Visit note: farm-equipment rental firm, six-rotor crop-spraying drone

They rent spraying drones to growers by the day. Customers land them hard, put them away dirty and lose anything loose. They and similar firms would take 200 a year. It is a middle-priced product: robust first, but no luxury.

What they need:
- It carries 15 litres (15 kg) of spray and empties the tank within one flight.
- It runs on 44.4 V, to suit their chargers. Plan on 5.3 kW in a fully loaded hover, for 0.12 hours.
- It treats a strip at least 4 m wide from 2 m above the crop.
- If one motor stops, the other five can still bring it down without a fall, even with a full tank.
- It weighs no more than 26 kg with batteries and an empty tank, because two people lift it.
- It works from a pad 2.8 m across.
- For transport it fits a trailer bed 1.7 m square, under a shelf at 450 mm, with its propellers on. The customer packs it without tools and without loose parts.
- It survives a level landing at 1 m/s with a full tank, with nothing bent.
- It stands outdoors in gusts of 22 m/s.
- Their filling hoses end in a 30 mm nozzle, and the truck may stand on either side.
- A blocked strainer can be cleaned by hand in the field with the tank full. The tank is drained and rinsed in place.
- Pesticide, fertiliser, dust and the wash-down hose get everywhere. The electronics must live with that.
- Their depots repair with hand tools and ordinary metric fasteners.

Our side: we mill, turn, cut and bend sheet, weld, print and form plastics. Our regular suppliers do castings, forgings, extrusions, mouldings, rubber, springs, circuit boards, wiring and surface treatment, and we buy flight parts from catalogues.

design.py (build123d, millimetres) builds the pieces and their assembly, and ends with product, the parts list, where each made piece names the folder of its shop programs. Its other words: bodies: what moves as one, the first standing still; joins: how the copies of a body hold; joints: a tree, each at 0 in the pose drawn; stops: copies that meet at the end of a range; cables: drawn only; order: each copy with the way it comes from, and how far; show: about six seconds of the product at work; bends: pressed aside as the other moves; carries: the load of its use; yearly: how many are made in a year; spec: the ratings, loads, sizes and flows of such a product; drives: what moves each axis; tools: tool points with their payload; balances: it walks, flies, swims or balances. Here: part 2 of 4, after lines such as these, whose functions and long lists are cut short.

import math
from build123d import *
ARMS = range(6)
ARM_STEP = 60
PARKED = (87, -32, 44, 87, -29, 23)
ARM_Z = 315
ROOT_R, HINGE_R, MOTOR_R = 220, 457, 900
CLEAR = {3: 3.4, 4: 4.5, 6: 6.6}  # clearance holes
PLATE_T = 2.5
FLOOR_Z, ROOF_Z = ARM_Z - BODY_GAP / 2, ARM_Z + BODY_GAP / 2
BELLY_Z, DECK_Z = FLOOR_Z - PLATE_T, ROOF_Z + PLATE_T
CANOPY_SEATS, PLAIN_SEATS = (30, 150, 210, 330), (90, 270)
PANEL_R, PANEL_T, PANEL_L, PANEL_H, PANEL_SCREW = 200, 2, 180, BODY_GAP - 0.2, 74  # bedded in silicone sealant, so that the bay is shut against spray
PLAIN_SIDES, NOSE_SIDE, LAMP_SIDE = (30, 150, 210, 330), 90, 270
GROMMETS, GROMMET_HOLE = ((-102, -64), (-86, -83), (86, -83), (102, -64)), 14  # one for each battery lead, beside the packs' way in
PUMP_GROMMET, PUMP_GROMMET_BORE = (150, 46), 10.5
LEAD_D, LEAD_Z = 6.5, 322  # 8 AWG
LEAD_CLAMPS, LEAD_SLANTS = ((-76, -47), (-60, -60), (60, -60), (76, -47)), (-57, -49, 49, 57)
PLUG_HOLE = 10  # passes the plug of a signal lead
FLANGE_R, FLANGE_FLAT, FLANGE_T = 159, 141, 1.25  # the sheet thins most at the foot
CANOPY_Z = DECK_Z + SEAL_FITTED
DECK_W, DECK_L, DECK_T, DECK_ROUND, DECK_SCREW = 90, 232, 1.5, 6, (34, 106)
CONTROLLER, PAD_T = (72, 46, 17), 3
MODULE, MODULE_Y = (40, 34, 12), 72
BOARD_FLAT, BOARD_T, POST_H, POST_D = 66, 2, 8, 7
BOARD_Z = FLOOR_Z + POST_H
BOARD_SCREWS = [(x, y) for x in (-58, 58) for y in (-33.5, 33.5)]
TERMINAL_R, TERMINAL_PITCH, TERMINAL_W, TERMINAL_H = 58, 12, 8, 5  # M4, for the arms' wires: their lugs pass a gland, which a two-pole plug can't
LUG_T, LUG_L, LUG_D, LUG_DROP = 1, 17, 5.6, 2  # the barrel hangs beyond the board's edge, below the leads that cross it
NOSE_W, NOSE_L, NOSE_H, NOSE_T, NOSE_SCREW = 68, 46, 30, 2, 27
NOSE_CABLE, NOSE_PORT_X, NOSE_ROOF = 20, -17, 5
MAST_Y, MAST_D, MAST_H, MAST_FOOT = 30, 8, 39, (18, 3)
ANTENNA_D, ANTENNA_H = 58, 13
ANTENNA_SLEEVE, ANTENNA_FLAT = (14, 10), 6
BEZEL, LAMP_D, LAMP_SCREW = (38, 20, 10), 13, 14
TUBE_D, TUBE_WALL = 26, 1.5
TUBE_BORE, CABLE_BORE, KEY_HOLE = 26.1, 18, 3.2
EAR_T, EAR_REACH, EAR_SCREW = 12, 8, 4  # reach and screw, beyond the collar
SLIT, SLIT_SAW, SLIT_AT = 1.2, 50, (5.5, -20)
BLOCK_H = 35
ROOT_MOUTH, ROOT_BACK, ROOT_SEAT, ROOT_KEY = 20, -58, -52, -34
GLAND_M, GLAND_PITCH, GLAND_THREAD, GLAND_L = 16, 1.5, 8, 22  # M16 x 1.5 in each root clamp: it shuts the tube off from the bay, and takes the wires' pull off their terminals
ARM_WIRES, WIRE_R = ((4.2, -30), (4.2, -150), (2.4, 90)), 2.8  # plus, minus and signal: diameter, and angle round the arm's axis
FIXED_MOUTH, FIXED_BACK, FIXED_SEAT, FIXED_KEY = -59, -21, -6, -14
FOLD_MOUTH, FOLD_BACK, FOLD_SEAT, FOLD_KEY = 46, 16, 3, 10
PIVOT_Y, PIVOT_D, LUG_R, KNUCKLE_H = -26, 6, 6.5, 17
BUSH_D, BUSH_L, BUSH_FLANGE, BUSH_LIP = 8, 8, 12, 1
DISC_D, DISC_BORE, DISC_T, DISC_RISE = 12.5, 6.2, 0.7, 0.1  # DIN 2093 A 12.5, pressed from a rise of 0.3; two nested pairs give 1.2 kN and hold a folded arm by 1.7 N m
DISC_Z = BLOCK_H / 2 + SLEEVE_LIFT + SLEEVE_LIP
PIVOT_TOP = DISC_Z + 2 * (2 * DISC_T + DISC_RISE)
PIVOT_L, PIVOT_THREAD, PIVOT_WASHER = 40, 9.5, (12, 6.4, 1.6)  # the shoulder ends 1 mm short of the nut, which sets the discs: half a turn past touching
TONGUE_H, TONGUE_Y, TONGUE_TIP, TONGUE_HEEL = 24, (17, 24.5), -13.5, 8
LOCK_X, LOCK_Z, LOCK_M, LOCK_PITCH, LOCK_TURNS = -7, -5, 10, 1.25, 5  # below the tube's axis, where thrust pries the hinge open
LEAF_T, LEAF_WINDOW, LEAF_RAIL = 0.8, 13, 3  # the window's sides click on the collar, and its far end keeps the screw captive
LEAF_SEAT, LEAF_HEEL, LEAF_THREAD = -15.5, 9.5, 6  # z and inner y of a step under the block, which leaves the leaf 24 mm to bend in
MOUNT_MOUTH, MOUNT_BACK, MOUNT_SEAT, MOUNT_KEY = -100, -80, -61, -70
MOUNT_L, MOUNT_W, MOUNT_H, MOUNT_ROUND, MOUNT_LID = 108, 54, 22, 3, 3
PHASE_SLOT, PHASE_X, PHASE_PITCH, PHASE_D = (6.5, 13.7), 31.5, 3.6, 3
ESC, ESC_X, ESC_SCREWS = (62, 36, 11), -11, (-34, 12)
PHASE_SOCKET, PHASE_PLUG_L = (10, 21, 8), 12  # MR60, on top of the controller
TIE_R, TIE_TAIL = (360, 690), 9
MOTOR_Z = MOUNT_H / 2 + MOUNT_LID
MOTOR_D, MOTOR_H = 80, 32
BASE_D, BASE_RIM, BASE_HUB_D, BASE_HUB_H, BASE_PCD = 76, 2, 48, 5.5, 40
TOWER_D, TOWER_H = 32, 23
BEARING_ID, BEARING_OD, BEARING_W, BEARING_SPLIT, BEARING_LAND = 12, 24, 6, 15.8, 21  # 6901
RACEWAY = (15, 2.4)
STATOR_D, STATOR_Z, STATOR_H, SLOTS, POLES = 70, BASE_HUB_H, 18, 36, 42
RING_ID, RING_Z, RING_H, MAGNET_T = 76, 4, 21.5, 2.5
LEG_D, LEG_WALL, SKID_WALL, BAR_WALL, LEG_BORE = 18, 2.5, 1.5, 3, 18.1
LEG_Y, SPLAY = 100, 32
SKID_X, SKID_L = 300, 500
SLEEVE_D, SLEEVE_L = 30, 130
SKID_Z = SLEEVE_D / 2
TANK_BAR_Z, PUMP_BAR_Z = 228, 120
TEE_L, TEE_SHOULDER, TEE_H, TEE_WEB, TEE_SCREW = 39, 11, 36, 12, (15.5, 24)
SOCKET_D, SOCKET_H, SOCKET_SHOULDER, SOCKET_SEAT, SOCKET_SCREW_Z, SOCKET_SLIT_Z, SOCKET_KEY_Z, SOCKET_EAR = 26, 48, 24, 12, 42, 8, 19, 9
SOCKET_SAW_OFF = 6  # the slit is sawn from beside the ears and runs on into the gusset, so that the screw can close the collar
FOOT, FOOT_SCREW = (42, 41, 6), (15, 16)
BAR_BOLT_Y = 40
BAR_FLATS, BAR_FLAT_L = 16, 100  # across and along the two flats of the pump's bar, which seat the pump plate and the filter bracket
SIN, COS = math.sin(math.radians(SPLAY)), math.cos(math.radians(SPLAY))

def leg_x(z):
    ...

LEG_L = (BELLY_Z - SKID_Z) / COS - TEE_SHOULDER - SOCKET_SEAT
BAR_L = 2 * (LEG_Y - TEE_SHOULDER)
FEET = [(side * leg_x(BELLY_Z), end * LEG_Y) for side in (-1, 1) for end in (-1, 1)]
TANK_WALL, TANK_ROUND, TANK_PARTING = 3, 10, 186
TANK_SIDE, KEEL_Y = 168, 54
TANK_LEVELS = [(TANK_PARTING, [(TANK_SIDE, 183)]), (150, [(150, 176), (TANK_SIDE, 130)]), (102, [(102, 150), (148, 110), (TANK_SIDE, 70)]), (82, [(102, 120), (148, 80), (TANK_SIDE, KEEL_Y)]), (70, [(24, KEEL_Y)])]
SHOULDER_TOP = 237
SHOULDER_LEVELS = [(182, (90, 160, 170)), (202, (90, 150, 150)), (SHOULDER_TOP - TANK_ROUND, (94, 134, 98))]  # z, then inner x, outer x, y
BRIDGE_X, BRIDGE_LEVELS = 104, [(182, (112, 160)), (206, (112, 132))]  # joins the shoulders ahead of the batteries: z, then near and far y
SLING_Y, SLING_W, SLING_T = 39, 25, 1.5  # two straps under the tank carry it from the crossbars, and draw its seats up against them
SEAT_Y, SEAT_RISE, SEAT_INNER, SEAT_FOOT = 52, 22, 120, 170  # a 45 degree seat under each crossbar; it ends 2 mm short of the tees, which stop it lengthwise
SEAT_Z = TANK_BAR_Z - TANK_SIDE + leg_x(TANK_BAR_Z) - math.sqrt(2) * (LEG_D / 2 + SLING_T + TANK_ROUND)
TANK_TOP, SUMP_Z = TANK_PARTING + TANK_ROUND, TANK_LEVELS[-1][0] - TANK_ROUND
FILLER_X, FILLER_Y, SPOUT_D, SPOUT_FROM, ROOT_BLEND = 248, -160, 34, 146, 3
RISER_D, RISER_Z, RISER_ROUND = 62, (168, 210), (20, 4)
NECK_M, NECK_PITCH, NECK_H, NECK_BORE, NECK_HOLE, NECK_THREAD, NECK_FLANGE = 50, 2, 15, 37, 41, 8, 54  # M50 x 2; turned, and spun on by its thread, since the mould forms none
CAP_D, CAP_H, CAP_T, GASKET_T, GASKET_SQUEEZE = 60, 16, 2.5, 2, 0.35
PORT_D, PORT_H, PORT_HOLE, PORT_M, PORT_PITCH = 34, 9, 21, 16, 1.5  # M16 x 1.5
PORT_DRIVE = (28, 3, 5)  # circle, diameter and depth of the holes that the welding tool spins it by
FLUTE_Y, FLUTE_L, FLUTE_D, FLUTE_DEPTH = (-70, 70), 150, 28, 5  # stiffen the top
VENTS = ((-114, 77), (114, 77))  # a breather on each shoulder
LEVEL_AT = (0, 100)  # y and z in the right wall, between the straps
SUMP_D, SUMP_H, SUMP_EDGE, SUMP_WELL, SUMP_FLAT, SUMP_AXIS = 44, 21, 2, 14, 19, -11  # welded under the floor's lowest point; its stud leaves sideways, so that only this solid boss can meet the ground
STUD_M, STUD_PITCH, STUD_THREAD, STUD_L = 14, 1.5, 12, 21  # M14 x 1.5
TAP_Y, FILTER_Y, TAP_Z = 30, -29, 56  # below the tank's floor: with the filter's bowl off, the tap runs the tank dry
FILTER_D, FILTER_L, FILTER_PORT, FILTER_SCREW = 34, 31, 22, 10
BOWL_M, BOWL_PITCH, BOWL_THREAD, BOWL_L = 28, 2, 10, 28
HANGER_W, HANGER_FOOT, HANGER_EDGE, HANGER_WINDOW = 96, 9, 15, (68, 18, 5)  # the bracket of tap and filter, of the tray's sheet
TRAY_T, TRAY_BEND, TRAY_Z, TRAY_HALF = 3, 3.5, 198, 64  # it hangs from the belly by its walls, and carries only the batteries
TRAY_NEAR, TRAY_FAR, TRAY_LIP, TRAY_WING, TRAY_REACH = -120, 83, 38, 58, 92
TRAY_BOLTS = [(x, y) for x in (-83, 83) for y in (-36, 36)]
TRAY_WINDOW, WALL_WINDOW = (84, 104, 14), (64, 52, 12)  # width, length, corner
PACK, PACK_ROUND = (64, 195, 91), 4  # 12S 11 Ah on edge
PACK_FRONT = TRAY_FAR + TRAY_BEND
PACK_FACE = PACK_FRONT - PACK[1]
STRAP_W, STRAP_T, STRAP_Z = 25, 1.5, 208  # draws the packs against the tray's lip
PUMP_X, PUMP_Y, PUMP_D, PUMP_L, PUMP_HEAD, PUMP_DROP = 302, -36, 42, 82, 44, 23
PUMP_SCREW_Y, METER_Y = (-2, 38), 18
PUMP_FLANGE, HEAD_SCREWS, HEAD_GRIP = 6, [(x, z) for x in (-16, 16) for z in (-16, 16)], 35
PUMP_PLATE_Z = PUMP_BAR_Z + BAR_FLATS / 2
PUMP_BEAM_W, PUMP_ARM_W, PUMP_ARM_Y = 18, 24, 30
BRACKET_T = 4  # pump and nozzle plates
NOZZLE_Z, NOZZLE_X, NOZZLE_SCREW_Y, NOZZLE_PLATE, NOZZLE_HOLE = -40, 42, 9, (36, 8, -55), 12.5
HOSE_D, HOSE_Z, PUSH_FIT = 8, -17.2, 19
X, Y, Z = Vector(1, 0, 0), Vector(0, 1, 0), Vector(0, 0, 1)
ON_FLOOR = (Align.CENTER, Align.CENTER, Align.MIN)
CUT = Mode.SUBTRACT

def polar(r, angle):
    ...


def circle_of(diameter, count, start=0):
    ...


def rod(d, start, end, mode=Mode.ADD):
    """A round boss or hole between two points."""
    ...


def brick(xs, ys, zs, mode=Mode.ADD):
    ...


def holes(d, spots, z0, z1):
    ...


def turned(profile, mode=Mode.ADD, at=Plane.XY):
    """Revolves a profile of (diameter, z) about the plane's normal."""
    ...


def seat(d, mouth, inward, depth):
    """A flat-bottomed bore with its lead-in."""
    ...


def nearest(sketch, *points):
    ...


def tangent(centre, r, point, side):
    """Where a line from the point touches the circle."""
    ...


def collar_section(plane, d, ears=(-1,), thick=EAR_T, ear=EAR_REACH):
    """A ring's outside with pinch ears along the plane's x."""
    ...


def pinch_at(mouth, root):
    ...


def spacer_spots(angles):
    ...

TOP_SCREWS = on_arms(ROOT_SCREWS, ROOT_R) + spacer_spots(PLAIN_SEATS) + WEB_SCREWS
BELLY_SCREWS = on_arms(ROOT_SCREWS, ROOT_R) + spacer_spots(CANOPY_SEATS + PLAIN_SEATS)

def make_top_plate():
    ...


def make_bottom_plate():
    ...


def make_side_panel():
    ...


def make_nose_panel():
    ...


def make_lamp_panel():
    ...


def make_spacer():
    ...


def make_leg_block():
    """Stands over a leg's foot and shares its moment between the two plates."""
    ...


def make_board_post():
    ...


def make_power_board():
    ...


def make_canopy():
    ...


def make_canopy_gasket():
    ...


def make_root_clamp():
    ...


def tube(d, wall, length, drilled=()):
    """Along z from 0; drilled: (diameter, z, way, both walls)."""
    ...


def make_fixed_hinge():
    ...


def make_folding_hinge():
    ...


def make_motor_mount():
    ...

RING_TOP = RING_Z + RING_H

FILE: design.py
FOOT_FACE = Plane(origin=(0, 0, 0), x_dir=(COS, 0, SIN), z_dir=(-SIN, 0, COS))
SOCKET_PINCH_X = -(SOCKET_D + SOCKET_EAR) / 2
SOCKET_SAW = (-SOCKET_D / 2 - SOCKET_EAR - SOCKET_SAW_OFF, SOCKET_SLIT_Z + SLIT_SAW / 2)


def make_leg_socket():
    """The leg comes in along -z; the foot's face passes through the origin."""
    r, (length, width, thick) = SOCKET_D / 2, FOOT
    corners = [FOOT_FACE.from_local_coords((u * length / 2, 0, w)) for u, w in ((-1, thick), (-1, 0), (1, 0), (1, thick))]
    with BuildPart() as socket:
        with Locations(FOOT_FACE):
            Box(length, width, thick, align=ON_FLOOR)
        with BuildSketch(Plane.XZ):
            Polygon(*[(p.X, p.Z) for p in corners], (r, SOCKET_SHOULDER), (-r - SOCKET_EAR, SOCKET_SHOULDER), align=None)
        extrude(amount=r, both=True)
        extrude(collar_section(Plane.XY.offset(SOCKET_SHOULDER), SOCKET_D, ear=SOCKET_EAR), amount=SOCKET_H - SOCKET_SHOULDER, dir=Z)
        seat(LEG_BORE, (0, 0, SOCKET_H), -Z, SOCKET_H - SOCKET_SEAT)
        rod(SLIT_SAW, (SOCKET_SAW[0], -SLIT / 2, SOCKET_SAW[1]), (SOCKET_SAW[0], SLIT / 2, SOCKET_SAW[1]), CUT)
        rod(CLEAR[4], (SOCKET_PINCH_X, 0, SOCKET_SCREW_Z), (SOCKET_PINCH_X, EAR_T / 2, SOCKET_SCREW_Z), CUT)
        rod(4, (SOCKET_PINCH_X, 0, SOCKET_SCREW_Z), (SOCKET_PINCH_X, -EAR_T / 2, SOCKET_SCREW_Z), CUT)
        rod(3, (0, 0, SOCKET_KEY_Z), (0, r, SOCKET_KEY_Z), CUT)
        with Locations(FOOT_FACE):
            with GridLocations(2 * FOOT_SCREW[0], 2 * FOOT_SCREW[1], 2, 2):
                Cylinder(2, thick, align=ON_FLOOR, mode=CUT)
    return socket.part


# The key holes set the crossbars' heights and clock the socket; they lie where a landing presses the tube, or on its neutral axis.
LEG_KEYS = [*[(KEY_HOLE, (z - SKID_Z) / COS - TEE_SHOULDER, X, False) for z in (PUMP_BAR_Z, TANK_BAR_Z)], (KEY_HOLE, LEG_L + SOCKET_SEAT - SOCKET_KEY_Z, -Y, False)]
SKID_KEYS = [(KEY_HOLE, SKID_L / 2 + end * LEG_Y, X, False) for end in (-1, 1)]


def make_leg():
    return tube(LEG_D, LEG_WALL, LEG_L, LEG_KEYS)


def make_skid():
    return tube(LEG_D, SKID_WALL, SKID_L, SKID_KEYS)


BAR_HOLES = (BAR_L / 2 - BAR_BOLT_Y, BAR_L / 2 + BAR_BOLT_Y)


def make_crossbar():
    return tube(LEG_D, SKID_WALL, BAR_L)


def make_pump_bar():
    with BuildPart() as bar:
        add(tube(LEG_D, BAR_WALL, BAR_L, [(CLEAR[4], z, X, True) for z in BAR_HOLES]))
        with Locations(*[(side * (BAR_FLATS + LEG_D) / 2, 0, BAR_L / 2) for side in (-1, 1)]):
            Box(LEG_D, LEG_D, BAR_FLAT_L, mode=CUT)
    return bar.part


def make_skid_sleeve():
    return tube(SLEEVE_D, (SLEEVE_D - LEG_D) / 2, SLEEVE_L)


# ================================================================ tank and tray
def tank_form(inset):
    """The outside (0) or the room inside (the wall's thickness): hull, two shoulders beside the batteries and a bridge ahead of them, two seats, two filler spouts."""
    def rounded(points):
        with BuildPart() as lump:
            ConvexPolyhedron(points)
            offset(amount=TANK_ROUND - inset, kind=Kind.ARC)
        return lump.part

    def riser():
        with BuildPart() as pot:
            rod(RISER_D - 2 * inset, (0, 0, RISER_Z[0] + inset), (0, 0, RISER_Z[1] - inset))
            fillet(pot.edges().filter_by(GeomType.CIRCLE).sort_by(Axis.Z)[0], RISER_ROUND[0] - inset)
            fillet(pot.edges().filter_by(GeomType.CIRCLE).sort_by(Axis.Z)[-1], RISER_ROUND[1] - inset)
        return pot.part

    def pipe():
        with BuildPart() as bar:
            rod(SPOUT_D - 2 * inset, (0, 0, inset - SPOUT_D / 2), (0, 0, FILLER_X - SPOUT_FROM))
            fillet(bar.edges().filter_by(GeomType.CIRCLE).sort_by(Axis.Z)[0], SPOUT_D / 2 - 2 - inset)
        return bar.part

    def flute():
        with BuildPart() as bar:
            rod(FLUTE_D + 2 * inset, (-FLUTE_L / 2 - inset, 0, 0), (FLUTE_L / 2 + inset, 0, 0))
            fillet(bar.edges().filter_by(GeomType.CIRCLE), FLUTE_D / 2 - 2 + inset)
        return bar.part

    hull = rounded([(u * x, v * y, z) for z, corners in TANK_LEVELS for x, y in corners for u in (-1, 1) for v in (-1, 1)])
    shoulders = [rounded([(side * x, v * y, z) for z, (inner, outer, y) in SHOULDER_LEVELS for x in (inner, outer) for v in (-1, 1)]) for side in (-1, 1)]
    bridge = rounded([(side * BRIDGE_X, y, z) for z, ys in BRIDGE_LEVELS for y in ys for side in (-1, 1)])
    slope = ((SEAT_FOOT, TANK_SIDE), (SEAT_Z, TANK_SIDE), (SEAT_Z + SEAT_RISE, TANK_SIDE - SEAT_RISE))
    seats = [rounded([(side * x, v * SEAT_Y, z) for z, outer in slope for x in (SEAT_INNER, outer) for v in (-1, 1)]) for side in (-1, 1)]
    pot, spout, groove = riser(), pipe(), flute()
    with BuildPart() as form:
        add([hull, *shoulders])
        top = form.faces().filter_by(Plane.XY).sort_by(SortBy.AREA)[-1]
        fillet([e for root in top.inner_wires() for e in root.edges()], ROOT_BLEND + inset)
        for lump in (bridge, *seats):
            add(lump)
            fillet(form.edges(Select.NEW), ROOT_BLEND + inset)
        with Locations(*[(0, y, TANK_TOP - FLUTE_DEPTH + FLUTE_D / 2) for y in FLUTE_Y]):
            add(groove, mode=CUT)
        for side in (-1, 1):
            with Locations(Plane(origin=(side * SPOUT_FROM, FILLER_Y, TANK_PARTING), x_dir=-Z, z_dir=side * X)):
                add(spout)
            with Locations(Plane(origin=(side * FILLER_X, FILLER_Y, 0), x_dir=side * X, z_dir=Z)):
                add(pot)
        roots = [e for e in form.edges() if e.geom_type in (GeomType.BSPLINE, GeomType.ELLIPSE) and abs(e.center().Y - FILLER_Y) < SPOUT_D / 2 + 3 and abs(e.center().X) > SPOUT_FROM - 26]
        fillet(roots, ROOT_BLEND + inset)
    return form.part


FILLERS = [(side * FILLER_X, FILLER_Y) for side in (-1, 1)]
LEVEL_PORT = Vector(TANK_SIDE + TANK_ROUND, *LEVEL_AT)


def make_tank():
    """Holds 16 litres; 15 stand below the necks."""
    outside, room = tank_form(0), tank_form(TANK_WALL)
    with BuildPart() as tank:
        add(outside)
        add(room, mode=CUT)
        holes(NECK_HOLE, FILLERS, RISER_Z[1] - TANK_WALL - 1, RISER_Z[1])
        holes(PORT_HOLE, VENTS, SHOULDER_TOP - TANK_WALL - 1, SHOULDER_TOP)
        holes(PORT_HOLE, [(0, 0)], SUMP_Z, SUMP_Z + TANK_WALL + 1)
        rod(PORT_HOLE, LEVEL_PORT + X, LEVEL_PORT - X * (TANK_WALL + 1), CUT)
    return tank.part


NECK_OUTSIDE = [(NECK_HOLE - 0.2, -TANK_WALL), (NECK_HOLE - 0.2, 0), (NECK_FLANGE, 0), (NECK_FLANGE, 2), (NECK_M - 3, 2), (NECK_M - 3, NECK_H - NECK_THREAD - 1), (NECK_M, NECK_H - NECK_THREAD - 1), (NECK_M, NECK_H - 1), (NECK_M - 2, NECK_H)]


def make_filler_neck():
    with BuildPart() as neck:
        turned([(NECK_BORE, -TANK_WALL), *NECK_OUTSIDE, (NECK_BORE, NECK_H)])
    return neck.part


def make_cap_gasket():
    with BuildPart() as gasket:
        Cylinder(NECK_M / 2, GASKET_T, align=ON_FLOOR)
        holes(NECK_BORE, [(0, 0)], 0, GASKET_T)
    return gasket.part


PORT_OUTSIDE = [(PORT_HOLE - 0.2, -TANK_WALL), (PORT_HOLE - 0.2, 0), (PORT_D, 0), (PORT_D, PORT_H - 0.5), (PORT_D - 1, PORT_H)]


def make_tank_port():
    with BuildPart() as port:
        turned([(PORT_M, -TANK_WALL), *PORT_OUTSIDE, (PORT_M, PORT_H)])
        circle, size, deep = PORT_DRIVE
        for x, y in circle_of(circle, 4):
            turned([(0, 0), (size, 0), (size, deep), (0, deep + 0.3 * size)], CUT, Plane(origin=(x, y, PORT_H), z_dir=-Z))
    return port.part


SUMP_OUTSIDE = [(PORT_HOLE - 0.2, TANK_WALL), (PORT_HOLE - 0.2, 0), (SUMP_D, 0), (SUMP_D, SUMP_EDGE - SUMP_H), (SUMP_D - 2 * SUMP_EDGE, -SUMP_H)]
WELL_FLOOR = SUMP_AXIS - 2


def make_sump():
    """z = 0 is welded to the tank's floor; the pilot ends flush with its inside."""
    core = STUD_M - STUD_PITCH
    with BuildPart() as sump:
        turned([(0, WELL_FLOOR - 0.3 * SUMP_WELL), (SUMP_WELL, WELL_FLOOR), (SUMP_WELL, TANK_WALL), *SUMP_OUTSIDE, (0, -SUMP_H)])
        brick((SUMP_FLAT, SUMP_D), (-SUMP_D, SUMP_D), (-SUMP_H, 0), CUT)
        turned([(0, 0), (STUD_M, 0), (STUD_M, STUD_THREAD), (core, STUD_THREAD), (core, SUMP_FLAT), (0, SUMP_FLAT + 0.3 * core)], CUT, Plane(origin=(SUMP_FLAT, 0, SUMP_AXIS), z_dir=-X))
    return sump.part


HANGER_TOP = PUMP_BAR_Z - BAR_FLATS / 2
HANGER_FACE, HANGER_DROP = -HANGER_FOOT - TRAY_BEND, HANGER_TOP - TAP_Z
HANGER_HOLES = [(PORT_M + 0.5, TAP_Y), *[(CLEAR[4], FILTER_Y + side * FILTER_SCREW) for side in (-1, 1)]]  # diameter, y
WINDOW_DROP = 24


def make_filter_bracket():
    """The origin lies under the middle of the pump's bar."""
    t, back, bottom = TRAY_T, HANGER_FACE - TRAY_T, -HANGER_DROP - HANGER_EDGE
    with BuildPart() as bracket:
        with BuildSketch(Plane.XZ) as angle:
            Polygon((HANGER_FOOT, 0), (back, 0), (back, bottom), (HANGER_FACE, bottom), (HANGER_FACE, -t), (HANGER_FOOT, -t), align=None)
            fillet(nearest(angle, (HANGER_FACE, -t)), TRAY_BEND)
            fillet(nearest(angle, (back, 0)), TRAY_BEND + t)
        extrude(amount=HANGER_W / 2, both=True)
        with BuildSketch(Plane.YZ.offset(back)):
            with Locations((0, -WINDOW_DROP)):
                RectangleRounded(*HANGER_WINDOW)
            for size, y in HANGER_HOLES:
                with Locations((y, -HANGER_DROP)):
                    Circle(size / 2)
        extrude(amount=t, mode=CUT)
        holes(CLEAR[4], [(0, -BAR_BOLT_Y), (0, BAR_BOLT_Y)], -t, 0)
    return bracket.part


TRAY_RISE, TRAY_WALL_X = BELLY_Z - TRAY_T - TRAY_Z, TRAY_HALF + TRAY_BEND


def make_battery_tray():
    t, inner, outer = TRAY_T, TRAY_BEND, TRAY_BEND + TRAY_T
    with BuildPart() as tray:
        with BuildSketch(Plane.XZ) as wing:
            Polygon((0, 0), (TRAY_WALL_X + t, 0), (TRAY_WALL_X + t, TRAY_RISE), (TRAY_REACH, TRAY_RISE), (TRAY_REACH, TRAY_RISE + t), (TRAY_WALL_X, TRAY_RISE + t), (TRAY_WALL_X, t), (0, t), align=None)
            fillet(nearest(wing, (TRAY_WALL_X, t), (TRAY_WALL_X + t, TRAY_RISE)), inner)
            fillet(nearest(wing, (TRAY_WALL_X + t, 0), (TRAY_WALL_X, TRAY_RISE + t)), outer)
        extrude(amount=TRAY_WING, both=True)
        mirror(about=Plane.YZ)
        with BuildSketch(Plane.YZ) as floor:
            wall = TRAY_FAR + inner
            Polygon((TRAY_NEAR, 0), (wall + t, 0), (wall + t, TRAY_LIP), (wall, TRAY_LIP), (wall, t), (TRAY_NEAR, t), align=None)
            fillet(nearest(floor, (wall, t)), inner)
            fillet(nearest(floor, (wall + t, 0)), outer)
        extrude(amount=TRAY_HALF, both=True)
        with BuildSketch():
            RectangleRounded(*TRAY_WINDOW)
        extrude(amount=t, mode=CUT)
        with BuildSketch(Plane.YZ):
            with Locations((0, (TRAY_RISE + t) / 2)):
                RectangleRounded(*WALL_WINDOW)
        extrude(amount=TRAY_REACH, both=True, mode=CUT)
        holes(CLEAR[4], TRAY_BOLTS, TRAY_RISE, TRAY_RISE + t)
    return tray.part


PUMP_REACH = PUMP_X - leg_x(PUMP_BAR_Z)
PUMP_PLATE_HOLES = [(0, -BAR_BOLT_Y), (0, BAR_BOLT_Y), *[(PUMP_REACH, y) for y in PUMP_SCREW_Y]]


def make_pump_plate():
    """The origin lies over the middle of the pump's bar."""
    w, beam = PUMP_BEAM_W / 2, BAR_BOLT_Y + PUMP_BEAM_W / 2
    near, far = PUMP_ARM_Y - PUMP_ARM_W / 2, beam
    with BuildPart() as plate:
        with BuildSketch() as plan:
            Polygon((-w, -beam), (w, -beam), (w, near), (PUMP_REACH - w - 2, near), (PUMP_REACH - w - 2, PUMP_SCREW_Y[0] - w), (PUMP_REACH + w + 2, PUMP_SCREW_Y[0] - w), (PUMP_REACH + w + 2, far), (-w, far), align=None)
            fillet(plan.vertices(), 6)
        extrude(amount=BRACKET_T)
        holes(CLEAR[4], PUMP_PLATE_HOLES, 0, BRACKET_T)
    return plate.part


# ================================================================ standard parts
def hex_socket(across, top, depth):
    with BuildSketch(Plane.XY.offset(top)) as key:
        RegularPolygon(across / 2, 6, major_radius=False)
    extrude(key.sketch, amount=-depth, mode=CUT)


def make_cap_screw(m, length):  # ISO 4762
    head = {3: 5.5, 4: 7, 5: 8.5}[m]
    with BuildPart() as screw:
        turned([(0, -length), (m, -length), (m, 0), (head, 0), (head, m), (0, m)])
        hex_socket({3: 2.5, 4: 3, 5: 4}[m], m, m / 2)
    return screw.part


def make_button_screw(m, length):  # ISO 7380
    head, high = {3: 5.7, 4: 7.6}[m], 0.55 * m
    with BuildPart() as screw:
        turned([(0, -length), (m, -length), (m, 0), (head, 0), (head, 0.15 * high), (0.9 * head, 0.4 * high), (0.5 * head, high), (0, high)])
        hex_socket({3: 2, 4: 2.5}[m], high, 0.6 * high)
    return screw.part


def make_sunk_screw(length):  # ISO 10642 M3
    with BuildPart() as screw:
        turned([(0, -length), (3, -length), (3, -1.86), (6.72, 0), (0, 0)])
        hex_socket(2, 0, 1.1)
    return screw.part


def make_tapping_screw(length):  # 2.9 mm, pan head
    with BuildPart() as screw:
        turned([(0, -length), (2.9, 1.5 - length), (2.9, 0), (5.6, 0), (5.6, 1.2), (3.5, 2.2), (0, 2.2)])
    return screw.part


def make_lock_nut(m):  # ISO 10511
    across, body, high = {3: (5.5, 2.4, 4), 4: (7, 3.2, 5), 5: (8, 4.7, 6.2), 6: (10, 5.2, 7)}[m]
    with BuildPart() as nut:
        with BuildSketch():
            RegularPolygon(across / 2, 6, major_radius=False)
        extrude(amount=body)
        rod(0.9 * across, (0, 0, body), (0, 0, high))
        holes(m, [(0, 0)], 0, high)
    return nut.part


def make_ring(outside, bore, z0, z1):
    with BuildPart() as ring:
        rod(outside, (0, 0, z0), (0, 0, z1))
        holes(bore, [(0, 0)], z0, z1)
    return ring.part


def ball_row(play):
    return make_ring(BEARING_OD - 2, RACEWAY[0] + play, (BEARING_W - RACEWAY[1] + play) / 2, (BEARING_W + RACEWAY[1] - play) / 2)


def make_bearing_inner_ring():
    plain, groove = make_ring(BEARING_SPLIT, BEARING_ID, 0, BEARING_W), ball_row(0)
    with BuildPart() as ring:
        add(plain)
        add(groove, mode=CUT)
    return ring.part


def make_bearing_outer_ring():
    plain, balls = make_ring(BEARING_OD, BEARING_SPLIT + 0.1, 0, BEARING_W), ball_row(0.1)
    with BuildPart() as ring:
        add([plain, balls])
    return ring.part


def make_pivot_screw():  # ISO 7379, 6 x 40
    with BuildPart() as screw:
        turned([(0, -PIVOT_L - PIVOT_THREAD), (5, -PIVOT_L - PIVOT_THREAD), (5, -PIVOT_L), (PIVOT_D - 0.03, -PIVOT_L), (PIVOT_D - 0.03, 0), (10, 0), (10, 4), (9, 4.5), (0, 4.5)])
        hex_socket(3, 4.5, 2.5)
    return screw.part


def make_pivot_bush():
    with BuildPart() as bush:
        turned([(PIVOT_D + 0.03, BUSH_LIP - BUSH_L), (BUSH_D, BUSH_LIP - BUSH_L), (BUSH_D, 0), (BUSH_FLANGE, 0), (BUSH_FLANGE, BUSH_LIP - 0.3), (BUSH_FLANGE - 1, BUSH_LIP), (PIVOT_D + 0.03, BUSH_LIP)])
    return bush.part


def make_disc_spring():
    with BuildPart() as spring:
        turned([(DISC_BORE, 0), (DISC_D, DISC_RISE), (DISC_D, DISC_RISE + DISC_T), (DISC_BORE, DISC_T)])
    return spring.part


def make_grooved_pin(d, length):  # ISO 8742: the middle third is swaged up, and grips a drilled hole
    with BuildPart() as pin:
        Cylinder(d / 2, length, align=ON_FLOOR)
        chamfer(pin.edges().filter_by(GeomType.CIRCLE), 0.4)
        rod(d + 0.08, (0, 0, length / 3), (0, 0, 2 * length / 3))
    return pin.part


def make_grommet(bore, hole, wall):
    flange = hole + 3
    with BuildPart() as grommet:
        turned([(bore, -1.5), (flange, -1.5), (flange, 0), (hole, 0), (hole, wall), (hole + 1.5, wall), (hole - 1, wall + 1.5), (bore, wall + 1.5)])
    return grommet.part


def make_skid_plug():
    bore = LEG_D - 2 * SKID_WALL
    with BuildPart() as plug:
        ribs = [p for z in (-2.5, -5.5, -8.5) for p in ((bore - 1.5, z), (bore + 0.8, z), (bore + 0.8, z - 0.6), (bore - 1.5, z - 2))]
        turned([(0, 3), (LEG_D - 3, 3), (LEG_D, 1.5), (LEG_D, 0), (bore - 1.5, 0), *ribs, (0, -10.5)])
    return plug.part


def make_lead_bush():
    """Shuts the slots in the motor plate and the motor's base round the three phase leads."""
    width, length = (size - 0.1 for size in PHASE_SLOT)
    with BuildPart() as bush:
        with BuildSketch():
            SlotOverall(length, width, rotation=90)
            with GridLocations(0, PHASE_PITCH, 1, 3):
                Circle(PHASE_D / 2, mode=CUT)
        extrude(amount=MOUNT_LID + BASE_RIM)
    return bush.part


def make_arm_gland():
    """z = 0 bears on the root clamp. The dome nut squeezes a slit seal with one hole for each wire."""
    with BuildPart() as gland:
        turned([(0, -GLAND_THREAD), (GLAND_M, -GLAND_THREAD), (GLAND_M, 7), (19, 7), (19, GLAND_L - 5), (13, GLAND_L), (0, GLAND_L)])
        for z, high in ((0, 4), (7, 8)):
            with BuildSketch(Plane.XY.offset(z)):
                RegularPolygon(10, 6, major_radius=False)
            extrude(amount=high)
        holes(11.5, [(0, 0)], -GLAND_THREAD, 8)
        for size, angle in ARM_WIRES:
            holes(size, [polar(WIRE_R, angle)], 8, GLAND_L)
    return gland.part


def make_lead_clamp():
    high = LEAD_Z - FLOOR_Z
    with BuildPart() as clamp:
        rod(7.5, (0, 0, 0), (0, 0, high))
        rod(LEAD_D + 3.5, (0, -4, high), (0, 4, high))
        rod(LEAD_D, (0, -4, high), (0, 4, high), CUT)
        holes(3, [(0, 0)], 0, 10)
    return clamp.part


# ================================================================ bought units
TOOTH = (24, STATOR_D / 2 - 1, 1.8)  # root radius, shoe radius, width


def make_stator():
    root, shoe, width = TOOTH
    with BuildPart() as stator:
        with BuildSketch(Plane.XY.offset(STATOR_Z)):
            Circle(root)
            with PolarLocations((root + shoe) / 2, SLOTS):
                Rectangle(shoe - root + 0.4, width)
            with PolarLocations(shoe + 0.45, SLOTS):
                Rectangle(0.9, 4.6)
            Circle(TOWER_D / 2, mode=CUT)
        extrude(amount=STATOR_H)
    return stator.part


def make_winding():
    root, shoe, width = TOOTH
    with BuildPart() as winding:
        turned([(2 * root + 1, STATOR_Z - 2.5), (2 * shoe - 3, STATOR_Z - 2.5), (2 * shoe - 1, STATOR_Z - 1), (2 * shoe - 1, STATOR_Z + STATOR_H + 1), (2 * shoe - 3, STATOR_Z + STATOR_H + 2.5), (2 * root + 1, STATOR_Z + STATOR_H + 2.5)])
        with Locations((0, 0, STATOR_Z)):
            with PolarLocations((root + shoe) / 2, SLOTS):
                Box(shoe - root + 2, width, STATOR_H, align=ON_FLOOR, mode=CUT)
    return winding.part


def make_magnet_ring():
    with BuildPart() as ring:
        rod(MOTOR_D, (0, 0, RING_Z), (0, 0, RING_TOP))
        holes(RING_ID, [(0, 0)], RING_Z, RING_TOP)
        with Locations((0, 0, STATOR_Z)):
            with PolarLocations(RING_ID / 2 - MAGNET_T / 2 + 0.2, POLES):
                Box(MAGNET_T + 0.4, 4.4, STATOR_H, align=ON_FLOOR)
    return ring.part


SOCKET_MOUTH = PHASE_SOCKET[0] - ESC[0] / 2


def phase_nose(half, mode=Mode.ADD):
    """The keyed nose of an MR60 plug, in the controller's coordinates."""
    z = ESC[2]
    with BuildSketch(Plane.YZ.offset(SOCKET_MOUTH)) as nose:
        Polygon((half, z + 7), (-7, z + 7), (-half, z + 5), (-half, z + 3), (-7, z + 1), (half, z + 1), align=None)
    extrude(nose.sketch, amount=7, dir=-X, mode=mode)


def make_speed_controller():
    length, width, high = ESC
    with BuildPart() as unit:
        with BuildSketch():
            RectangleRounded(length, width, 3)
        extrude(amount=high)
        for y in (-11.5, 11.5):
            rod(10, (length / 2 - 25, y, high), (length / 2 - 3, y, high))  # capacitors
        brick((-length / 2, SOCKET_MOUTH), (-PHASE_SOCKET[1] / 2, PHASE_SOCKET[1] / 2), (high, high + PHASE_SOCKET[2]))
        phase_nose(9.48, CUT)
        for x in ESC_SCREWS:
            holes(3, [(x - ESC_X, 0)], 0, 7)
    return unit.part


def make_phase_plug():
    with BuildPart() as plug:
        brick((SOCKET_MOUTH, SOCKET_MOUTH + PHASE_PLUG_L), (-PHASE_SOCKET[1] / 2, PHASE_SOCKET[1] / 2), (ESC[2] + 0.3, ESC[2] + PHASE_SOCKET[2]))
        phase_nose(9.5)
    return plug.part


def make_case(size, corner=4):
    with BuildPart() as case:
        with BuildSketch():
            RectangleRounded(size[0], size[1], corner)
        extrude(amount=size[2])
        chamfer(case.edges().group_by(Axis.Z)[-1], min(1, size[2] / 8))
    return case.part


def make_flight_controller():
    length, width, high = CONTROLLER
    with BuildPart() as unit:
        with BuildSketch():
            RectangleRounded(length - 10, width, 4)
        extrude(amount=high)
        chamfer(unit.edges().group_by(Axis.Z)[-1], 1.5)
        with Locations((0, 0, 3)):
            with GridLocations(length - 6, 6, 2, 7):
                Box(6, 5, 8, align=ON_FLOOR)  # keyed plugs in their sockets
    return unit.part

def make_antenna():
    with BuildPart() as antenna:
        sleeve, deep = ANTENNA_SLEEVE
        turned([(0, -deep), (sleeve, -deep), (sleeve, 0), (16, 3), (ANTENNA_D - 4, 4), (ANTENNA_D, 6), (ANTENNA_D, ANTENNA_H - 3), (ANTENNA_D - 7, ANTENNA_H), (0, ANTENNA_H)])
        seat(MAST_D + 0.1, (0, 0, -deep), Z, deep)
        brick((-sleeve, sleeve), (ANTENNA_FLAT, sleeve), (-deep, 0), CUT)
        rod(KEY_HOLE, (0, 0, -deep / 2), (0, sleeve, -deep / 2), CUT)
    return antenna.part


def make_status_lamp():
    with BuildPart() as lamp:
        turned([(0, 0), (LAMP_D + 3, 0), (LAMP_D + 3, 3), (LAMP_D, 3), (LAMP_D, BEZEL[2]), (LAMP_D - 3, BEZEL[2] + 2), (LAMP_D - 8, BEZEL[2] + 3), (0, BEZEL[2] + 3)])
    return lamp.part


def make_arm_terminal():
    with BuildPart() as terminal:
        Box(TERMINAL_W, TERMINAL_W, TERMINAL_H, align=ON_FLOOR)
        holes(4, [(0, 0)], 0, TERMINAL_H)
    return terminal.part


def make_arm_lug():
    """z = 0 lies on the terminal; the wire comes in along -x."""
    with BuildPart() as lug:
        rod(TERMINAL_W, (0, 0, 0), (0, 0, LUG_T))
        brick((0, LUG_L - 7), (-2.5, 2.5), (0, LUG_T))
        rod(LUG_D, (LUG_L - 8.5, 0, -LUG_DROP), (LUG_L, 0, -LUG_DROP))
        holes(CLEAR[4], [(0, 0)], 0, LUG_T)
    return lug.part


PLUG_L = 44


def make_battery_plug():  # a mated pair
    with BuildPart() as plug:
        turned([(0, 0), (9, 0), (12, 6), (12, 20), (13.5, 20), (13.5, 26), (12, 26), (12, PLUG_L - 6), (9, PLUG_L), (0, PLUG_L)])
    return plug.part


PUMP_PLUG_L = 36


def make_pump_plug():  # a mated pair
    with BuildPart() as plug:
        turned([(0, 0), (11, 0), (12, 4), (12, 14), (13.5, 14), (13.5, 22), (12, 22), (12, PUMP_PLUG_L - 4), (11, PUMP_PLUG_L), (0, PUMP_PLUG_L)])
    return plug.part


def make_battery():
    with BuildPart() as pack:
        Box(PACK[0] - 0.2, PACK[1], PACK[2], align=ON_FLOOR)
        fillet(pack.edges(), PACK_ROUND)
    return pack.part


def make_strap():
    """Runs round the tray's lip and walls and the packs' rear, where its end is drawn through the buckle and laid back."""
    wall = TRAY_WALL_X + TRAY_T
    half = [(TRAY_HALF, PACK_FRONT + TRAY_T), (wall, TRAY_WING), (wall, -TRAY_WING), (TRAY_HALF - 0.6, PACK_FACE)]
    with BuildPart() as strap:
        with BuildSketch(mode=Mode.PRIVATE) as inside:
            Polygon(*reversed(half), *[(-x, y) for x, y in half], align=None)
            fillet(inside.vertices().group_by(Axis.Y)[0], PACK_ROUND)
        with BuildSketch():
            offset(inside.sketch, amount=STRAP_T)
            add(inside.sketch, mode=CUT)
        extrude(amount=STRAP_W)
        brick((-TRAY_HALF + 4, TRAY_HALF - 12), (PACK_FACE - 2 * STRAP_T, PACK_FACE - STRAP_T), (0, STRAP_W))
        brick((TRAY_HALF - 16, TRAY_HALF - 6), (PACK_FACE - 5, PACK_FACE - STRAP_T), (-3, STRAP_W + 3))  # buckle
    return strap.part


def make_tank_strap():
    """Lies round the tank's belly, with a loop over each crossbar and its buckle on the left wall."""
    (rim, _), (keel, [(half, _)]) = TANK_LEVELS[-2:]
    bar, r, wall = (leg_x(TANK_BAR_Z), TANK_BAR_Z), LEG_D / 2, TANK_SIDE + TANK_ROUND
    seam, crotch = (wall + SLING_T, SEAT_Z), (wall - 0.4, SEAT_Z + 6.7)
    on_seat = [tuple(Vector(centre) + Vector(polar(reach, 45)))[:2] for centre, reach in (((TANK_SIDE, SEAT_Z), TANK_ROUND), (bar, -r - SLING_T))]
    right = [(half, keel), (TANK_SIDE, rim), (TANK_SIDE, SEAT_Z)]
    with BuildPart() as strap:
        with BuildSketch(mode=Mode.PRIVATE) as belly:
            Polygon(*right, *[(-x, z) for x, z in reversed(right)], align=None)
            offset(amount=TANK_ROUND)
        with BuildSketch(Plane.XZ):
            offset(belly.sketch, amount=SLING_T)
            split(bisect_by=Plane.XZ.offset(-SEAT_Z), keep=Keep.TOP)
            Polygon(seam, tangent(bar, r + SLING_T, seam, 1), bar, *reversed(on_seat), (TANK_SIDE, SEAT_Z), align=None)
            with Locations(bar):
                Circle(r + SLING_T)
                Circle(r, mode=CUT)
            Polygon(crotch, tangent(bar, r, crotch, 1), tangent(bar, r, crotch, -1), align=None, mode=CUT)
            add(belly.sketch, mode=CUT)
            split(bisect_by=Plane.YZ)
            mirror(about=Plane.YZ)
        extrude(amount=SLING_W / 2, both=True)
        brick((-wall - SLING_T, -wall - 2 * SLING_T), (-SLING_W / 2, SLING_W / 2), (rim + 10, rim + 50))  # the tail
        brick((-wall - SLING_T, -wall - 12), (-SLING_W / 2 - 3, SLING_W / 2 + 3), (rim + 50, rim + 85))  # cam buckle
    return strap.part


def make_filler_cap():
    """z = 0 is the inside of the crown."""
    with BuildPart() as cap:
        turned([(0, 0), (NECK_M, 0), (NECK_M, CAP_T - CAP_H), (CAP_D, CAP_T - CAP_H), (CAP_D, CAP_T - 1.5), (CAP_D - 3, CAP_T), (CAP_D - 10, CAP_T), (CAP_D - 12, CAP_T - 0.8), (0, CAP_T - 0.8)])
    return cap.part


def port_plug(head):
    """An M16 x 1.5 spigot below z = 0, with a hexagon on its seal."""
    rod(PORT_M, (0, 0, -PORT_H), (0, 0, 0))
    with BuildSketch() as nut:
        RegularPolygon(10, 6, major_radius=False)
    extrude(nut.sketch, amount=head)


ELBOW_DROP, ELBOW_REACH, ELBOW_TOP, ELBOW_TAIL, TAP_D, TAP_TURN = 15, 28, 26, 22, 15, 90
LEVER_W, LEVER_L, LEVER_T = 8, 24, 5
STRAINER_D, STRAINER_L = 14, BOWL_THREAD + BOWL_L - 2


def make_outlet_elbow():
    with BuildPart() as elbow:
        port_plug(5)
        rod(21.5, (0, 0, 5), (0, 0, ELBOW_TOP))
        rod(16.5, (0, 0, ELBOW_DROP), (ELBOW_REACH, 0, ELBOW_DROP))
        rod(14, (0, 0, -PORT_H), (0, 0, -ELBOW_TAIL))  # takes the hose from the sump
        rod(9, (0, 0, -ELBOW_TAIL), (0, 0, 6), CUT)
        rod(TAP_D, (0, 0, 6), (0, 0, ELBOW_TOP), CUT)
        rod(8, (0, 0, ELBOW_DROP), (ELBOW_REACH, 0, ELBOW_DROP), CUT)
        for x, y in ((-8, LEVER_W / 2 + 1), (LEVER_W / 2 + 1, -8)):  # the lever's stops
            rod(2, (x, y, ELBOW_TOP), (x, y, ELBOW_TOP + LEVER_T))
    return elbow.part


def make_outlet_tap():
    with BuildPart() as tap:
        rod(TAP_D - 0.06, (0, 0, 6), (0, 0, ELBOW_TOP))
        with BuildSketch(Plane.XY.offset(ELBOW_TOP)):
            with Locations((-LEVER_L / 2, 0)):
                SlotCenterToCenter(LEVER_L, LEVER_W)
        extrude(amount=LEVER_T)
        rod(9, (0, 0, 6), (0, 0, ELBOW_DROP + 4), CUT)
        rod(8, (0, 0, ELBOW_DROP), (TAP_D, 0, ELBOW_DROP), CUT)
    return tap.part


def make_tap_nut():
    with BuildPart() as nut:
        with BuildSketch():
            RegularPolygon(11, 6, major_radius=False)
            Circle(PORT_M / 2, mode=CUT)
        extrude(amount=5)
    return nut.part


def make_sump_stud():
    with BuildPart() as stud:
        turned([(0, 2 - STUD_THREAD), (STUD_M, 2 - STUD_THREAD), (STUD_M, 0), (17, 0), (17, STUD_L - 3), (15, STUD_L), (0, STUD_L)])
        with BuildSketch():
            RegularPolygon(8.7, 6, major_radius=False)
        extrude(amount=6)
        holes(9, [(0, 0)], -STUD_THREAD, STUD_L)
    return stud.part


FILTER_FLOOR = FILTER_L - BOWL_THREAD


def make_filter_head():
    """z = 0 lies on the bracket. The liquid comes in at -x, passes the strainer from outside, and leaves at +x."""
    with BuildPart() as head:
        turned([(0, 0), (FILTER_D, 0), (FILTER_D, FILTER_L), (BOWL_M, FILTER_L), (BOWL_M, FILTER_FLOOR), (0, FILTER_FLOOR)])
        rod(16.5, (-FILTER_PORT, 0, ELBOW_DROP), (FILTER_PORT, 0, ELBOW_DROP))
        holes(BOWL_M, [(0, 0)], FILTER_FLOOR, FILTER_L)
        rod(8, (-FILTER_PORT, 0, ELBOW_DROP), (-8, 0, ELBOW_DROP), CUT)
        brick((-11.5, -7.5), (-4, 4), (ELBOW_DROP, FILTER_FLOOR), CUT)
        rod(8, (0, 0, ELBOW_DROP), (FILTER_PORT, 0, ELBOW_DROP), CUT)
        holes(10, [(0, 0)], ELBOW_DROP - 4, FILTER_FLOOR)
        holes(4, [(-FILTER_SCREW, 0), (FILTER_SCREW, 0)], 0, 9)
    return head.part


def make_filter_bowl():
    """z = 0 seals on the head's rim."""
    bore = BOWL_M - 4
    with BuildPart() as bowl:
        turned([(bore, 0.5 - BOWL_THREAD), (BOWL_M, 0.5 - BOWL_THREAD), (BOWL_M, 0), (FILTER_D - 1, 0), (FILTER_D - 1, 4), (BOWL_M, 5), (BOWL_M, BOWL_L - 2), (bore, BOWL_L), (0, BOWL_L), (0, BOWL_L - 2), (bore - 3, BOWL_L - 2), (bore, BOWL_L - 4)])
        with Locations((0, 0, 4)):
            with PolarLocations(BOWL_M / 2, 6):
                Box(3, 2, BOWL_L - 8, align=ON_FLOOR)  # grip ribs
    return bowl.part


def make_strainer():
    with BuildPart() as strainer:
        turned([(10, 0), (STRAINER_D, 0), (STRAINER_D, STRAINER_L), (0, STRAINER_L), (0, STRAINER_L - 2), (10, STRAINER_L - 2)])
        brick((-4, 4), (-STRAINER_D, STRAINER_D), (3, STRAINER_L - 4), CUT)  # windows of the mesh
    return strainer.part


def make_tank_vent():
    with BuildPart() as vent:
        port_plug(5)
        rod(15, (0, 0, 5), (0, 0, 12))
    return vent.part


def make_level_switch():
    with BuildPart() as switch:
        port_plug(8)
        turned([(0, -PORT_H), (12, -PORT_H), (12, -PORT_H - TANK_WALL), (0, -PORT_H - TANK_WALL - 6)])  # the prism
    return switch.part


def make_pump_motor():
    """Along y from the head's joint; the foot is on top."""
    with BuildPart() as motor:
        rod(PUMP_D, (0, 0, 0), (0, PUMP_L, 0))
        with BuildSketch(Plane.XZ):
            RectangleRounded(PUMP_HEAD, PUMP_HEAD, 10)
        extrude(amount=-PUMP_FLANGE)
        for x, z in HEAD_SCREWS:
            rod(3, (x, 0, z), (x, PUMP_FLANGE, z), CUT)
        brick((-9, 9), (PUMP_SCREW_Y[0] - PUMP_Y - 7, PUMP_SCREW_Y[1] - PUMP_Y + 7), (0, PUMP_DROP))
        rod(22, (0, 12, 0), (0, PUMP_L - 10, 0), CUT)
        rod(6.06, (0, 0, 0), (0, PUMP_L - 4, 0), CUT)
        holes(4, [(0, y - PUMP_Y) for y in PUMP_SCREW_Y], PUMP_DROP - 10, PUMP_DROP)
    return motor.part


def make_pump_rotor():
    with BuildPart() as rotor:
        rod(6, (0, -4, 0), (0, PUMP_L - 5, 0))
        rod(21, (0, 12.1, 0), (0, PUMP_L - 10.1, 0))
        rod(14, (0, -12, 1.5), (0, -3, 1.5))  # the eccentric that works the diaphragms
    return rotor.part


METER_H, METER_PORT, METER_WAY = 16, 20, X.rotate(Axis.Z, 125)
PUMP_OUT, PUMP_WAY = Vector(0, -24, PUMP_DROP + BRACKET_T + METER_H / 2), X.rotate(Axis.Z, 60)
METER_PORTS = [METER_WAY * side * METER_PORT + Z * METER_H / 2 for side in (-1, 1)]  # in, out


def make_pump_head():
    with BuildPart() as head:
        with BuildSketch(Plane.XZ):
            RectangleRounded(PUMP_HEAD, PUMP_HEAD, 10)
        extrude(amount=PUMP_HEAD - 6)
        rod(20, (0, 6 - PUMP_HEAD, 0), (0, -PUMP_HEAD, 0))
        rod(15, (0, PUMP_OUT.Y, 0), PUMP_OUT + Z * 8)
        rod(14, PUMP_OUT, PUMP_OUT + PUMP_WAY * METER_PORT)  # swivel elbow
        rod(20, (0, -14, 0), (0, 0, 0), CUT)
        for x, z in HEAD_SCREWS:
            rod(CLEAR[3], (x, 0, z), (x, -HEAD_GRIP, z), CUT)
            rod(6, (x, -HEAD_GRIP, z), (x, -PUMP_HEAD, z), CUT)
    return head.part


def make_collet(outside, hose, length):
    with BuildPart() as collet:
        turned([(hose, 0), (outside - 3, 0), (outside - 3, length - 2), (outside, length - 2), (outside, length), (hose, length)])
    return collet.part


def make_flow_meter():
    with BuildPart() as meter:
        with BuildSketch():
            SlotCenterToCenter(PUMP_SCREW_Y[1] - PUMP_SCREW_Y[0], 11, rotation=90)
        extrude(amount=3)
        rod(28, (0, 0, 0), (0, 0, METER_H))
        rod(12, *METER_PORTS)
        holes(CLEAR[4], [(0, y - METER_Y) for y in PUMP_SCREW_Y], 0, 3)
    return meter.part


def make_push_tee():
    with BuildPart() as tee:
        rod(14.5, (-PUSH_FIT, 0, 0), (PUSH_FIT, 0, 0))
        rod(14, (0, 0, 0), (0, PUSH_FIT, 0))
        rod(HOSE_D, (-PUSH_FIT, 0, 0), (PUSH_FIT, 0, 0), CUT)
        rod(HOSE_D - 0.5, (0, 0, 0), (0, PUSH_FIT, 0), CUT)
    return tee.part


def make_hose_tie():
    def loop(extra):
        with BuildSketch(Plane.YZ) as band:
            Circle(TUBE_D / 2 + extra)
            with Locations((0, HOSE_Z)):
                Circle(HOSE_D / 2 + 0.6 + extra)
        return band.sketch

    with BuildPart() as tie:
        extrude(loop(1.1), amount=2.4, both=True)
        brick((-3, 3), (TUBE_D / 2, TUBE_D / 2 + 5), (-2.5, 2.5))
        brick((-2.4, 2.4), (TUBE_D / 2 + 5, TUBE_D / 2 + 5 + TIE_TAIL), (-0.6, 0.6))
        extrude(loop(0), amount=4, both=True, mode=CUT)
    return tie.part


HOLDER_FACE, HOLDER_INLET, HOLDER_DROP = MOUNT_L / 2, 16, -82
VALVE_L = 25


def make_nozzle_holder():
    """In the motor mount's coordinates; the spigot is M12 x 1.25, the inlet a push-fit for 8 mm hose."""
    with BuildPart() as holder:
        rod(18, (NOZZLE_X - 12, 0, NOZZLE_Z), (HOLDER_FACE, 0, NOZZLE_Z))
        rod(14, (HOLDER_INLET, 0, NOZZLE_Z), (NOZZLE_X, 0, NOZZLE_Z))
        rod(12, (HOLDER_FACE, 0, NOZZLE_Z), (HOLDER_FACE + 16, 0, NOZZLE_Z))
        rod(16, (NOZZLE_X, 0, NOZZLE_Z), (NOZZLE_X, 0, HOLDER_DROP))
        rod(15, (NOZZLE_X - 20, 0, NOZZLE_Z - 26), (NOZZLE_X, 0, NOZZLE_Z - 26))
        rod(24, (NOZZLE_X - 36, 0, NOZZLE_Z - 26), (NOZZLE_X - 14, 0, NOZZLE_Z - 26))  # anti-drip diaphragm
        rod(6.5, (HOLDER_INLET, 0, NOZZLE_Z), (NOZZLE_X + 2, 0, NOZZLE_Z), CUT)
        rod(6, (NOZZLE_X, 0, NOZZLE_Z + 3), (NOZZLE_X, 0, HOLDER_DROP), CUT)
    return holder.part


def make_holder_nut():
    with BuildPart() as nut:
        turned([(12, 0), (27, 0), (27, VALVE_L - 4), (20, VALVE_L), (6, VALVE_L), (6, 15), (12, 15)])
    return nut.part


def make_bleed_cap():
    with BuildPart() as cap:
        turned([(0, -8), (6, -8), (6, 0), (8, 0), (8, 8), (12, 8), (12, 20), (10, 21), (0, 21)])
    return cap.part


def make_nozzle_cap():
    """z = 0 is the holder's lower end."""
    with BuildPart() as cap:
        turned([(16, 3), (24, 3), (24, -8), (14, -11), (10, -15), (1, -15), (1, -12), (6, -9), (6, 0), (16, 0)])
        for side in (-1, 1):
            brick((-1.5, 1.5), (side * 11, side * 17), (-8, 3))
    return cap.part


# ================================================================ places
def toward(point, way, x_dir=None):
    return Plane(origin=point, z_dir=way, x_dir=x_dir).location


def upright(spots, z):
    return [Pos(x, y, z) for x, y in spots]


def hanging(spots, z):
    return [toward((x, y, z), -Z) for x, y in spots]


ARM = [Rot(0, 0, ARM_STEP * i) * Pos(0, 0, ARM_Z) for i in ARMS]
ROOT, HINGE, MOUNT = ([arm * Pos(r, 0, 0) for arm in ARM] for r in (ROOT_R, HINGE_R, MOTOR_R))
MOTOR = [mount * Pos(0, 0, MOTOR_Z) for mount in MOUNT]
ROTOR = [MOTOR[i] * Rot(0, 0, PARKED[i] - ARM_STEP * i) for i in ARMS]
SIDE = {a: Rot(0, 0, a) * toward((PANEL_R, 0, ARM_Z), X, Y) for a in (*PLAIN_SIDES, NOSE_SIDE, LAMP_SIDE)}
NOSE, LAMP = (SIDE[a] * Pos(0, 0, PANEL_T) for a in (NOSE_SIDE, LAMP_SIDE))
MAST = Pos(0, PANEL_R + PANEL_T + MAST_Y, ARM_Z + NOSE_H / 2)
LEGS = [(side, end) for side in (-1, 1) for end in (-1, 1)]
BARS = [(-1, TANK_BAR_Z), (1, TANK_BAR_Z), (1, PUMP_BAR_Z)]
PUMP = Pos(PUMP_X, PUMP_Y, PUMP_PLATE_Z - PUMP_DROP)
METER = Pos(PUMP_X, METER_Y, PUMP_PLATE_Z + BRACKET_T)
LEVEL, SUMP = toward(LEVEL_PORT, X, -Z), Pos(0, 0, SUMP_Z)
STUD = SUMP * toward((SUMP_FLAT, 0, SUMP_AXIS), X, Y)
HANGER = Pos(leg_x(PUMP_BAR_Z), 0, HANGER_TOP)
OUTLET, FILTER = (HANGER * toward((HANGER_FACE, y, -HANGER_DROP), X, -Y) for y in (TAP_Y, FILTER_Y))
CLAMPS = [Pos(x, y, FLOOR_Z) * Rot(0, 0, slant) for (x, y), slant in zip(LEAD_CLAMPS, LEAD_SLANTS)]
LOCK, LEAF_Z = toward((LOCK_X, TONGUE_Y[1], LOCK_Z), Y, Z), LEAF_SEAT - LEAF_T
DISCS = [*[Pos(0, PIVOT_Y, DISC_Z + k * DISC_T) for k in (0, 1)], *[toward((0, PIVOT_Y, PIVOT_TOP - k * DISC_T), -Z) for k in (1, 0)]]
CAP_Z = RISER_Z[1] + NECK_H + GASKET_T - GASKET_SQUEEZE
PACK_Y, PACK_Z = PACK_FRONT - PACK[1] / 2, TRAY_Z + TRAY_T
PACKS = [(side * PACK[0] / 2, PACK_Y) for side in (-1, 1)]
AVIONICS_Z = DECK_Z + DECK_T
PUSH_TEES = [Pos(90, 160, 255), Pos(180, 160, 255) * Rot(0, 0, 90), Pos(-206, 176, 290) * Rot(0, 0, 240) * Rot(-25, 0, 0)]
TEE_MOUTHS = [toward((-PUSH_FIT, 0, 0), -X), toward((PUSH_FIT, 0, 0), X), toward((0, PUSH_FIT, 0), Y)]
COLLET_L = 5
PLUGS = [toward((-84, -166, 248), (0.25, -0.6, -0.75)), toward((8, -222, 182), (0.9, 0, -0.44)), toward((62, -236, 178), (0.97, 0, -0.24)), toward((78, -176, 238), (0.55, -0.55, -0.62))]  # in the order of the board's eyes
BALANCE_PLUG, BALANCE_PLUGS = (34, 10, 6), [Pos(-4, -148, TANK_TOP), Pos(16, -166, TANK_TOP)]
PUMP_PLUG = toward((224, 68, 220), (0.65, 0.1, -0.75), (-0.75, 0, -0.65))


def leg_up(side):
    return Vector(-side * SIN, 0, COS)


def leg_out(side):
    return Vector(side * COS, 0, SIN)


def on_leg(side, end, z):
    return Vector(side * leg_x(z), end * LEG_Y, z)


SKID_TEES = [toward(on_leg(side, end, SKID_Z), leg_up(side), leg_out(side)) for side, end in LEGS]
BAR_TEES = [toward(on_leg(side, end, z), -end * Y, leg_out(side)) for side, z in BARS for end in (-1, 1)]
SKID_ENDS = [toward((side * SKID_X, end * SKID_L / 2, SKID_Z), end * Y) for side, end in LEGS]
SOCKETS = [toward(on_leg(side, end, BELLY_Z), -leg_up(side), leg_out(side)) for side, end in LEGS]
BAR_PLACES = [toward((side * leg_x(z), -BAR_L / 2, z), Y, Z) for side, z in BARS]
BAR_BOLTS = [(leg_x(PUMP_BAR_Z), end * BAR_BOLT_Y) for end in (-1, 1)]
PINCHES = [Pos(r, 0, 0) * Pos(*pinch_at(mouth, root), EAR_T / 2) for r, mouth, root in ((ROOT_R, ROOT_MOUTH, 0), (HINGE_R, FIXED_MOUTH, FIXED_BACK), (HINGE_R, FOLD_MOUTH, FOLD_BACK), (MOTOR_R, MOUNT_MOUTH, MOUNT_BACK))]
KEYS = [toward((ROOT_R + ROOT_KEY, BLOCK_H / 2, 0), Y), *[Pos(x, 0, BLOCK_H / 2) for x in (HINGE_R + FIXED_KEY, HINGE_R + FOLD_KEY, MOTOR_R + MOUNT_KEY)]]
SUNK = 0.04  # a countersunk head lies this far under the face

if __name__ == "__main__":
    button_3x6, button_3x8, button_3x10 = (make_button_screw(3, length) for length in (6, 8, 10))
    button_4x12, sunk_3x8, cap_3x12 = make_button_screw(4, 12), make_sunk_screw(8), make_cap_screw(3, 12)
    nut_3, nut_4 = make_lock_nut(3), make_lock_nut(4)
    root_clamp, fixed_hinge, folding_hinge, motor_mount = make_root_clamp(), make_fixed_hinge(), make_folding_hinge(), make_motor_mount()
    battery_plug, module = make_battery_plug(), make_case(MODULE)

    def copies(places, piece):
        return [place * piece for place in places]

    def each(frames, places, piece):
        return [frame * place * piece for frame in frames for place in places]

    def of(frames, arms):
        return [frames[i] for i in arms]

    assembly = Compound(children=[
        Pos(0, 0, BELLY_Z) * make_bottom_plate(),  # Bottom plate-1
        Pos(0, 0, ROOF_Z) * make_top_plate(),  # Top plate-1
        *copies([SIDE[a] for a in PLAIN_SIDES], make_side_panel()),  # Side panel
        SIDE[NOSE_SIDE] * make_nose_panel(),  # Nose panel-1
        SIDE[LAMP_SIDE] * make_lamp_panel(),  # Lamp panel-1
        *each(SIDE.values(), upright([(-PANEL_SCREW, 0), (PANEL_SCREW, 0)], PANEL_T), button_3x8),  # Panel screw
        *copies(upright(spacer_spots(CANOPY_SEATS + PLAIN_SEATS), FLOOR_Z), make_spacer()),  # Spacer
        *copies(upright(FEET, FLOOR_Z), make_leg_block()),  # Leg block
        *copies(hanging(BELLY_SCREWS, BELLY_Z + SUNK), sunk_3x8),  # Belly screw
        *copies(upright(TOP_SCREWS, DECK_Z - SUNK), sunk_3x8),  # Top screw
        *copies(upright(GROMMETS, BELLY_Z), make_grommet(LEAD_D, GROMMET_HOLE, PLATE_T)),  # Grommet
        Pos(*PUMP_GROMMET, BELLY_Z) * make_grommet(PUMP_GROMMET_BORE, GROMMET_HOLE, PLATE_T),  # Pump grommet-1
        SIDE[NOSE_SIDE] * Pos(NOSE_PORT_X, 0, 0) * make_grommet(6, PLUG_HOLE, PANEL_T),  # Nose grommet-1
        MAST * toward((NOSE_CABLE, 0, 0), -Z) * make_grommet(3, PLUG_HOLE, NOSE_ROOF),  # Antenna grommet-1
        Pos(0, 0, DECK_Z) * make_canopy_gasket(),  # Canopy gasket-1
        Pos(0, 0, CANOPY_Z) * make_canopy(),  # Canopy-1
        *copies(upright(spacer_spots(CANOPY_SEATS), CANOPY_Z + FLANGE_T), make_button_screw(3, 12)),  # Canopy screw
        Pos(0, 0, BOARD_Z) * make_power_board(),  # Power board-1
        *copies(upright(BOARD_SCREWS, FLOOR_Z), make_board_post()),  # Board post
        *copies(hanging(BOARD_SCREWS, BELLY_Z + SUNK), make_sunk_screw(20)),  # Post screw
        *copies(upright(BOARD_SCREWS, BOARD_Z + BOARD_T), nut_3),  # Post nut
        *copies(CLAMPS, make_lead_clamp()),  # Lead clamp
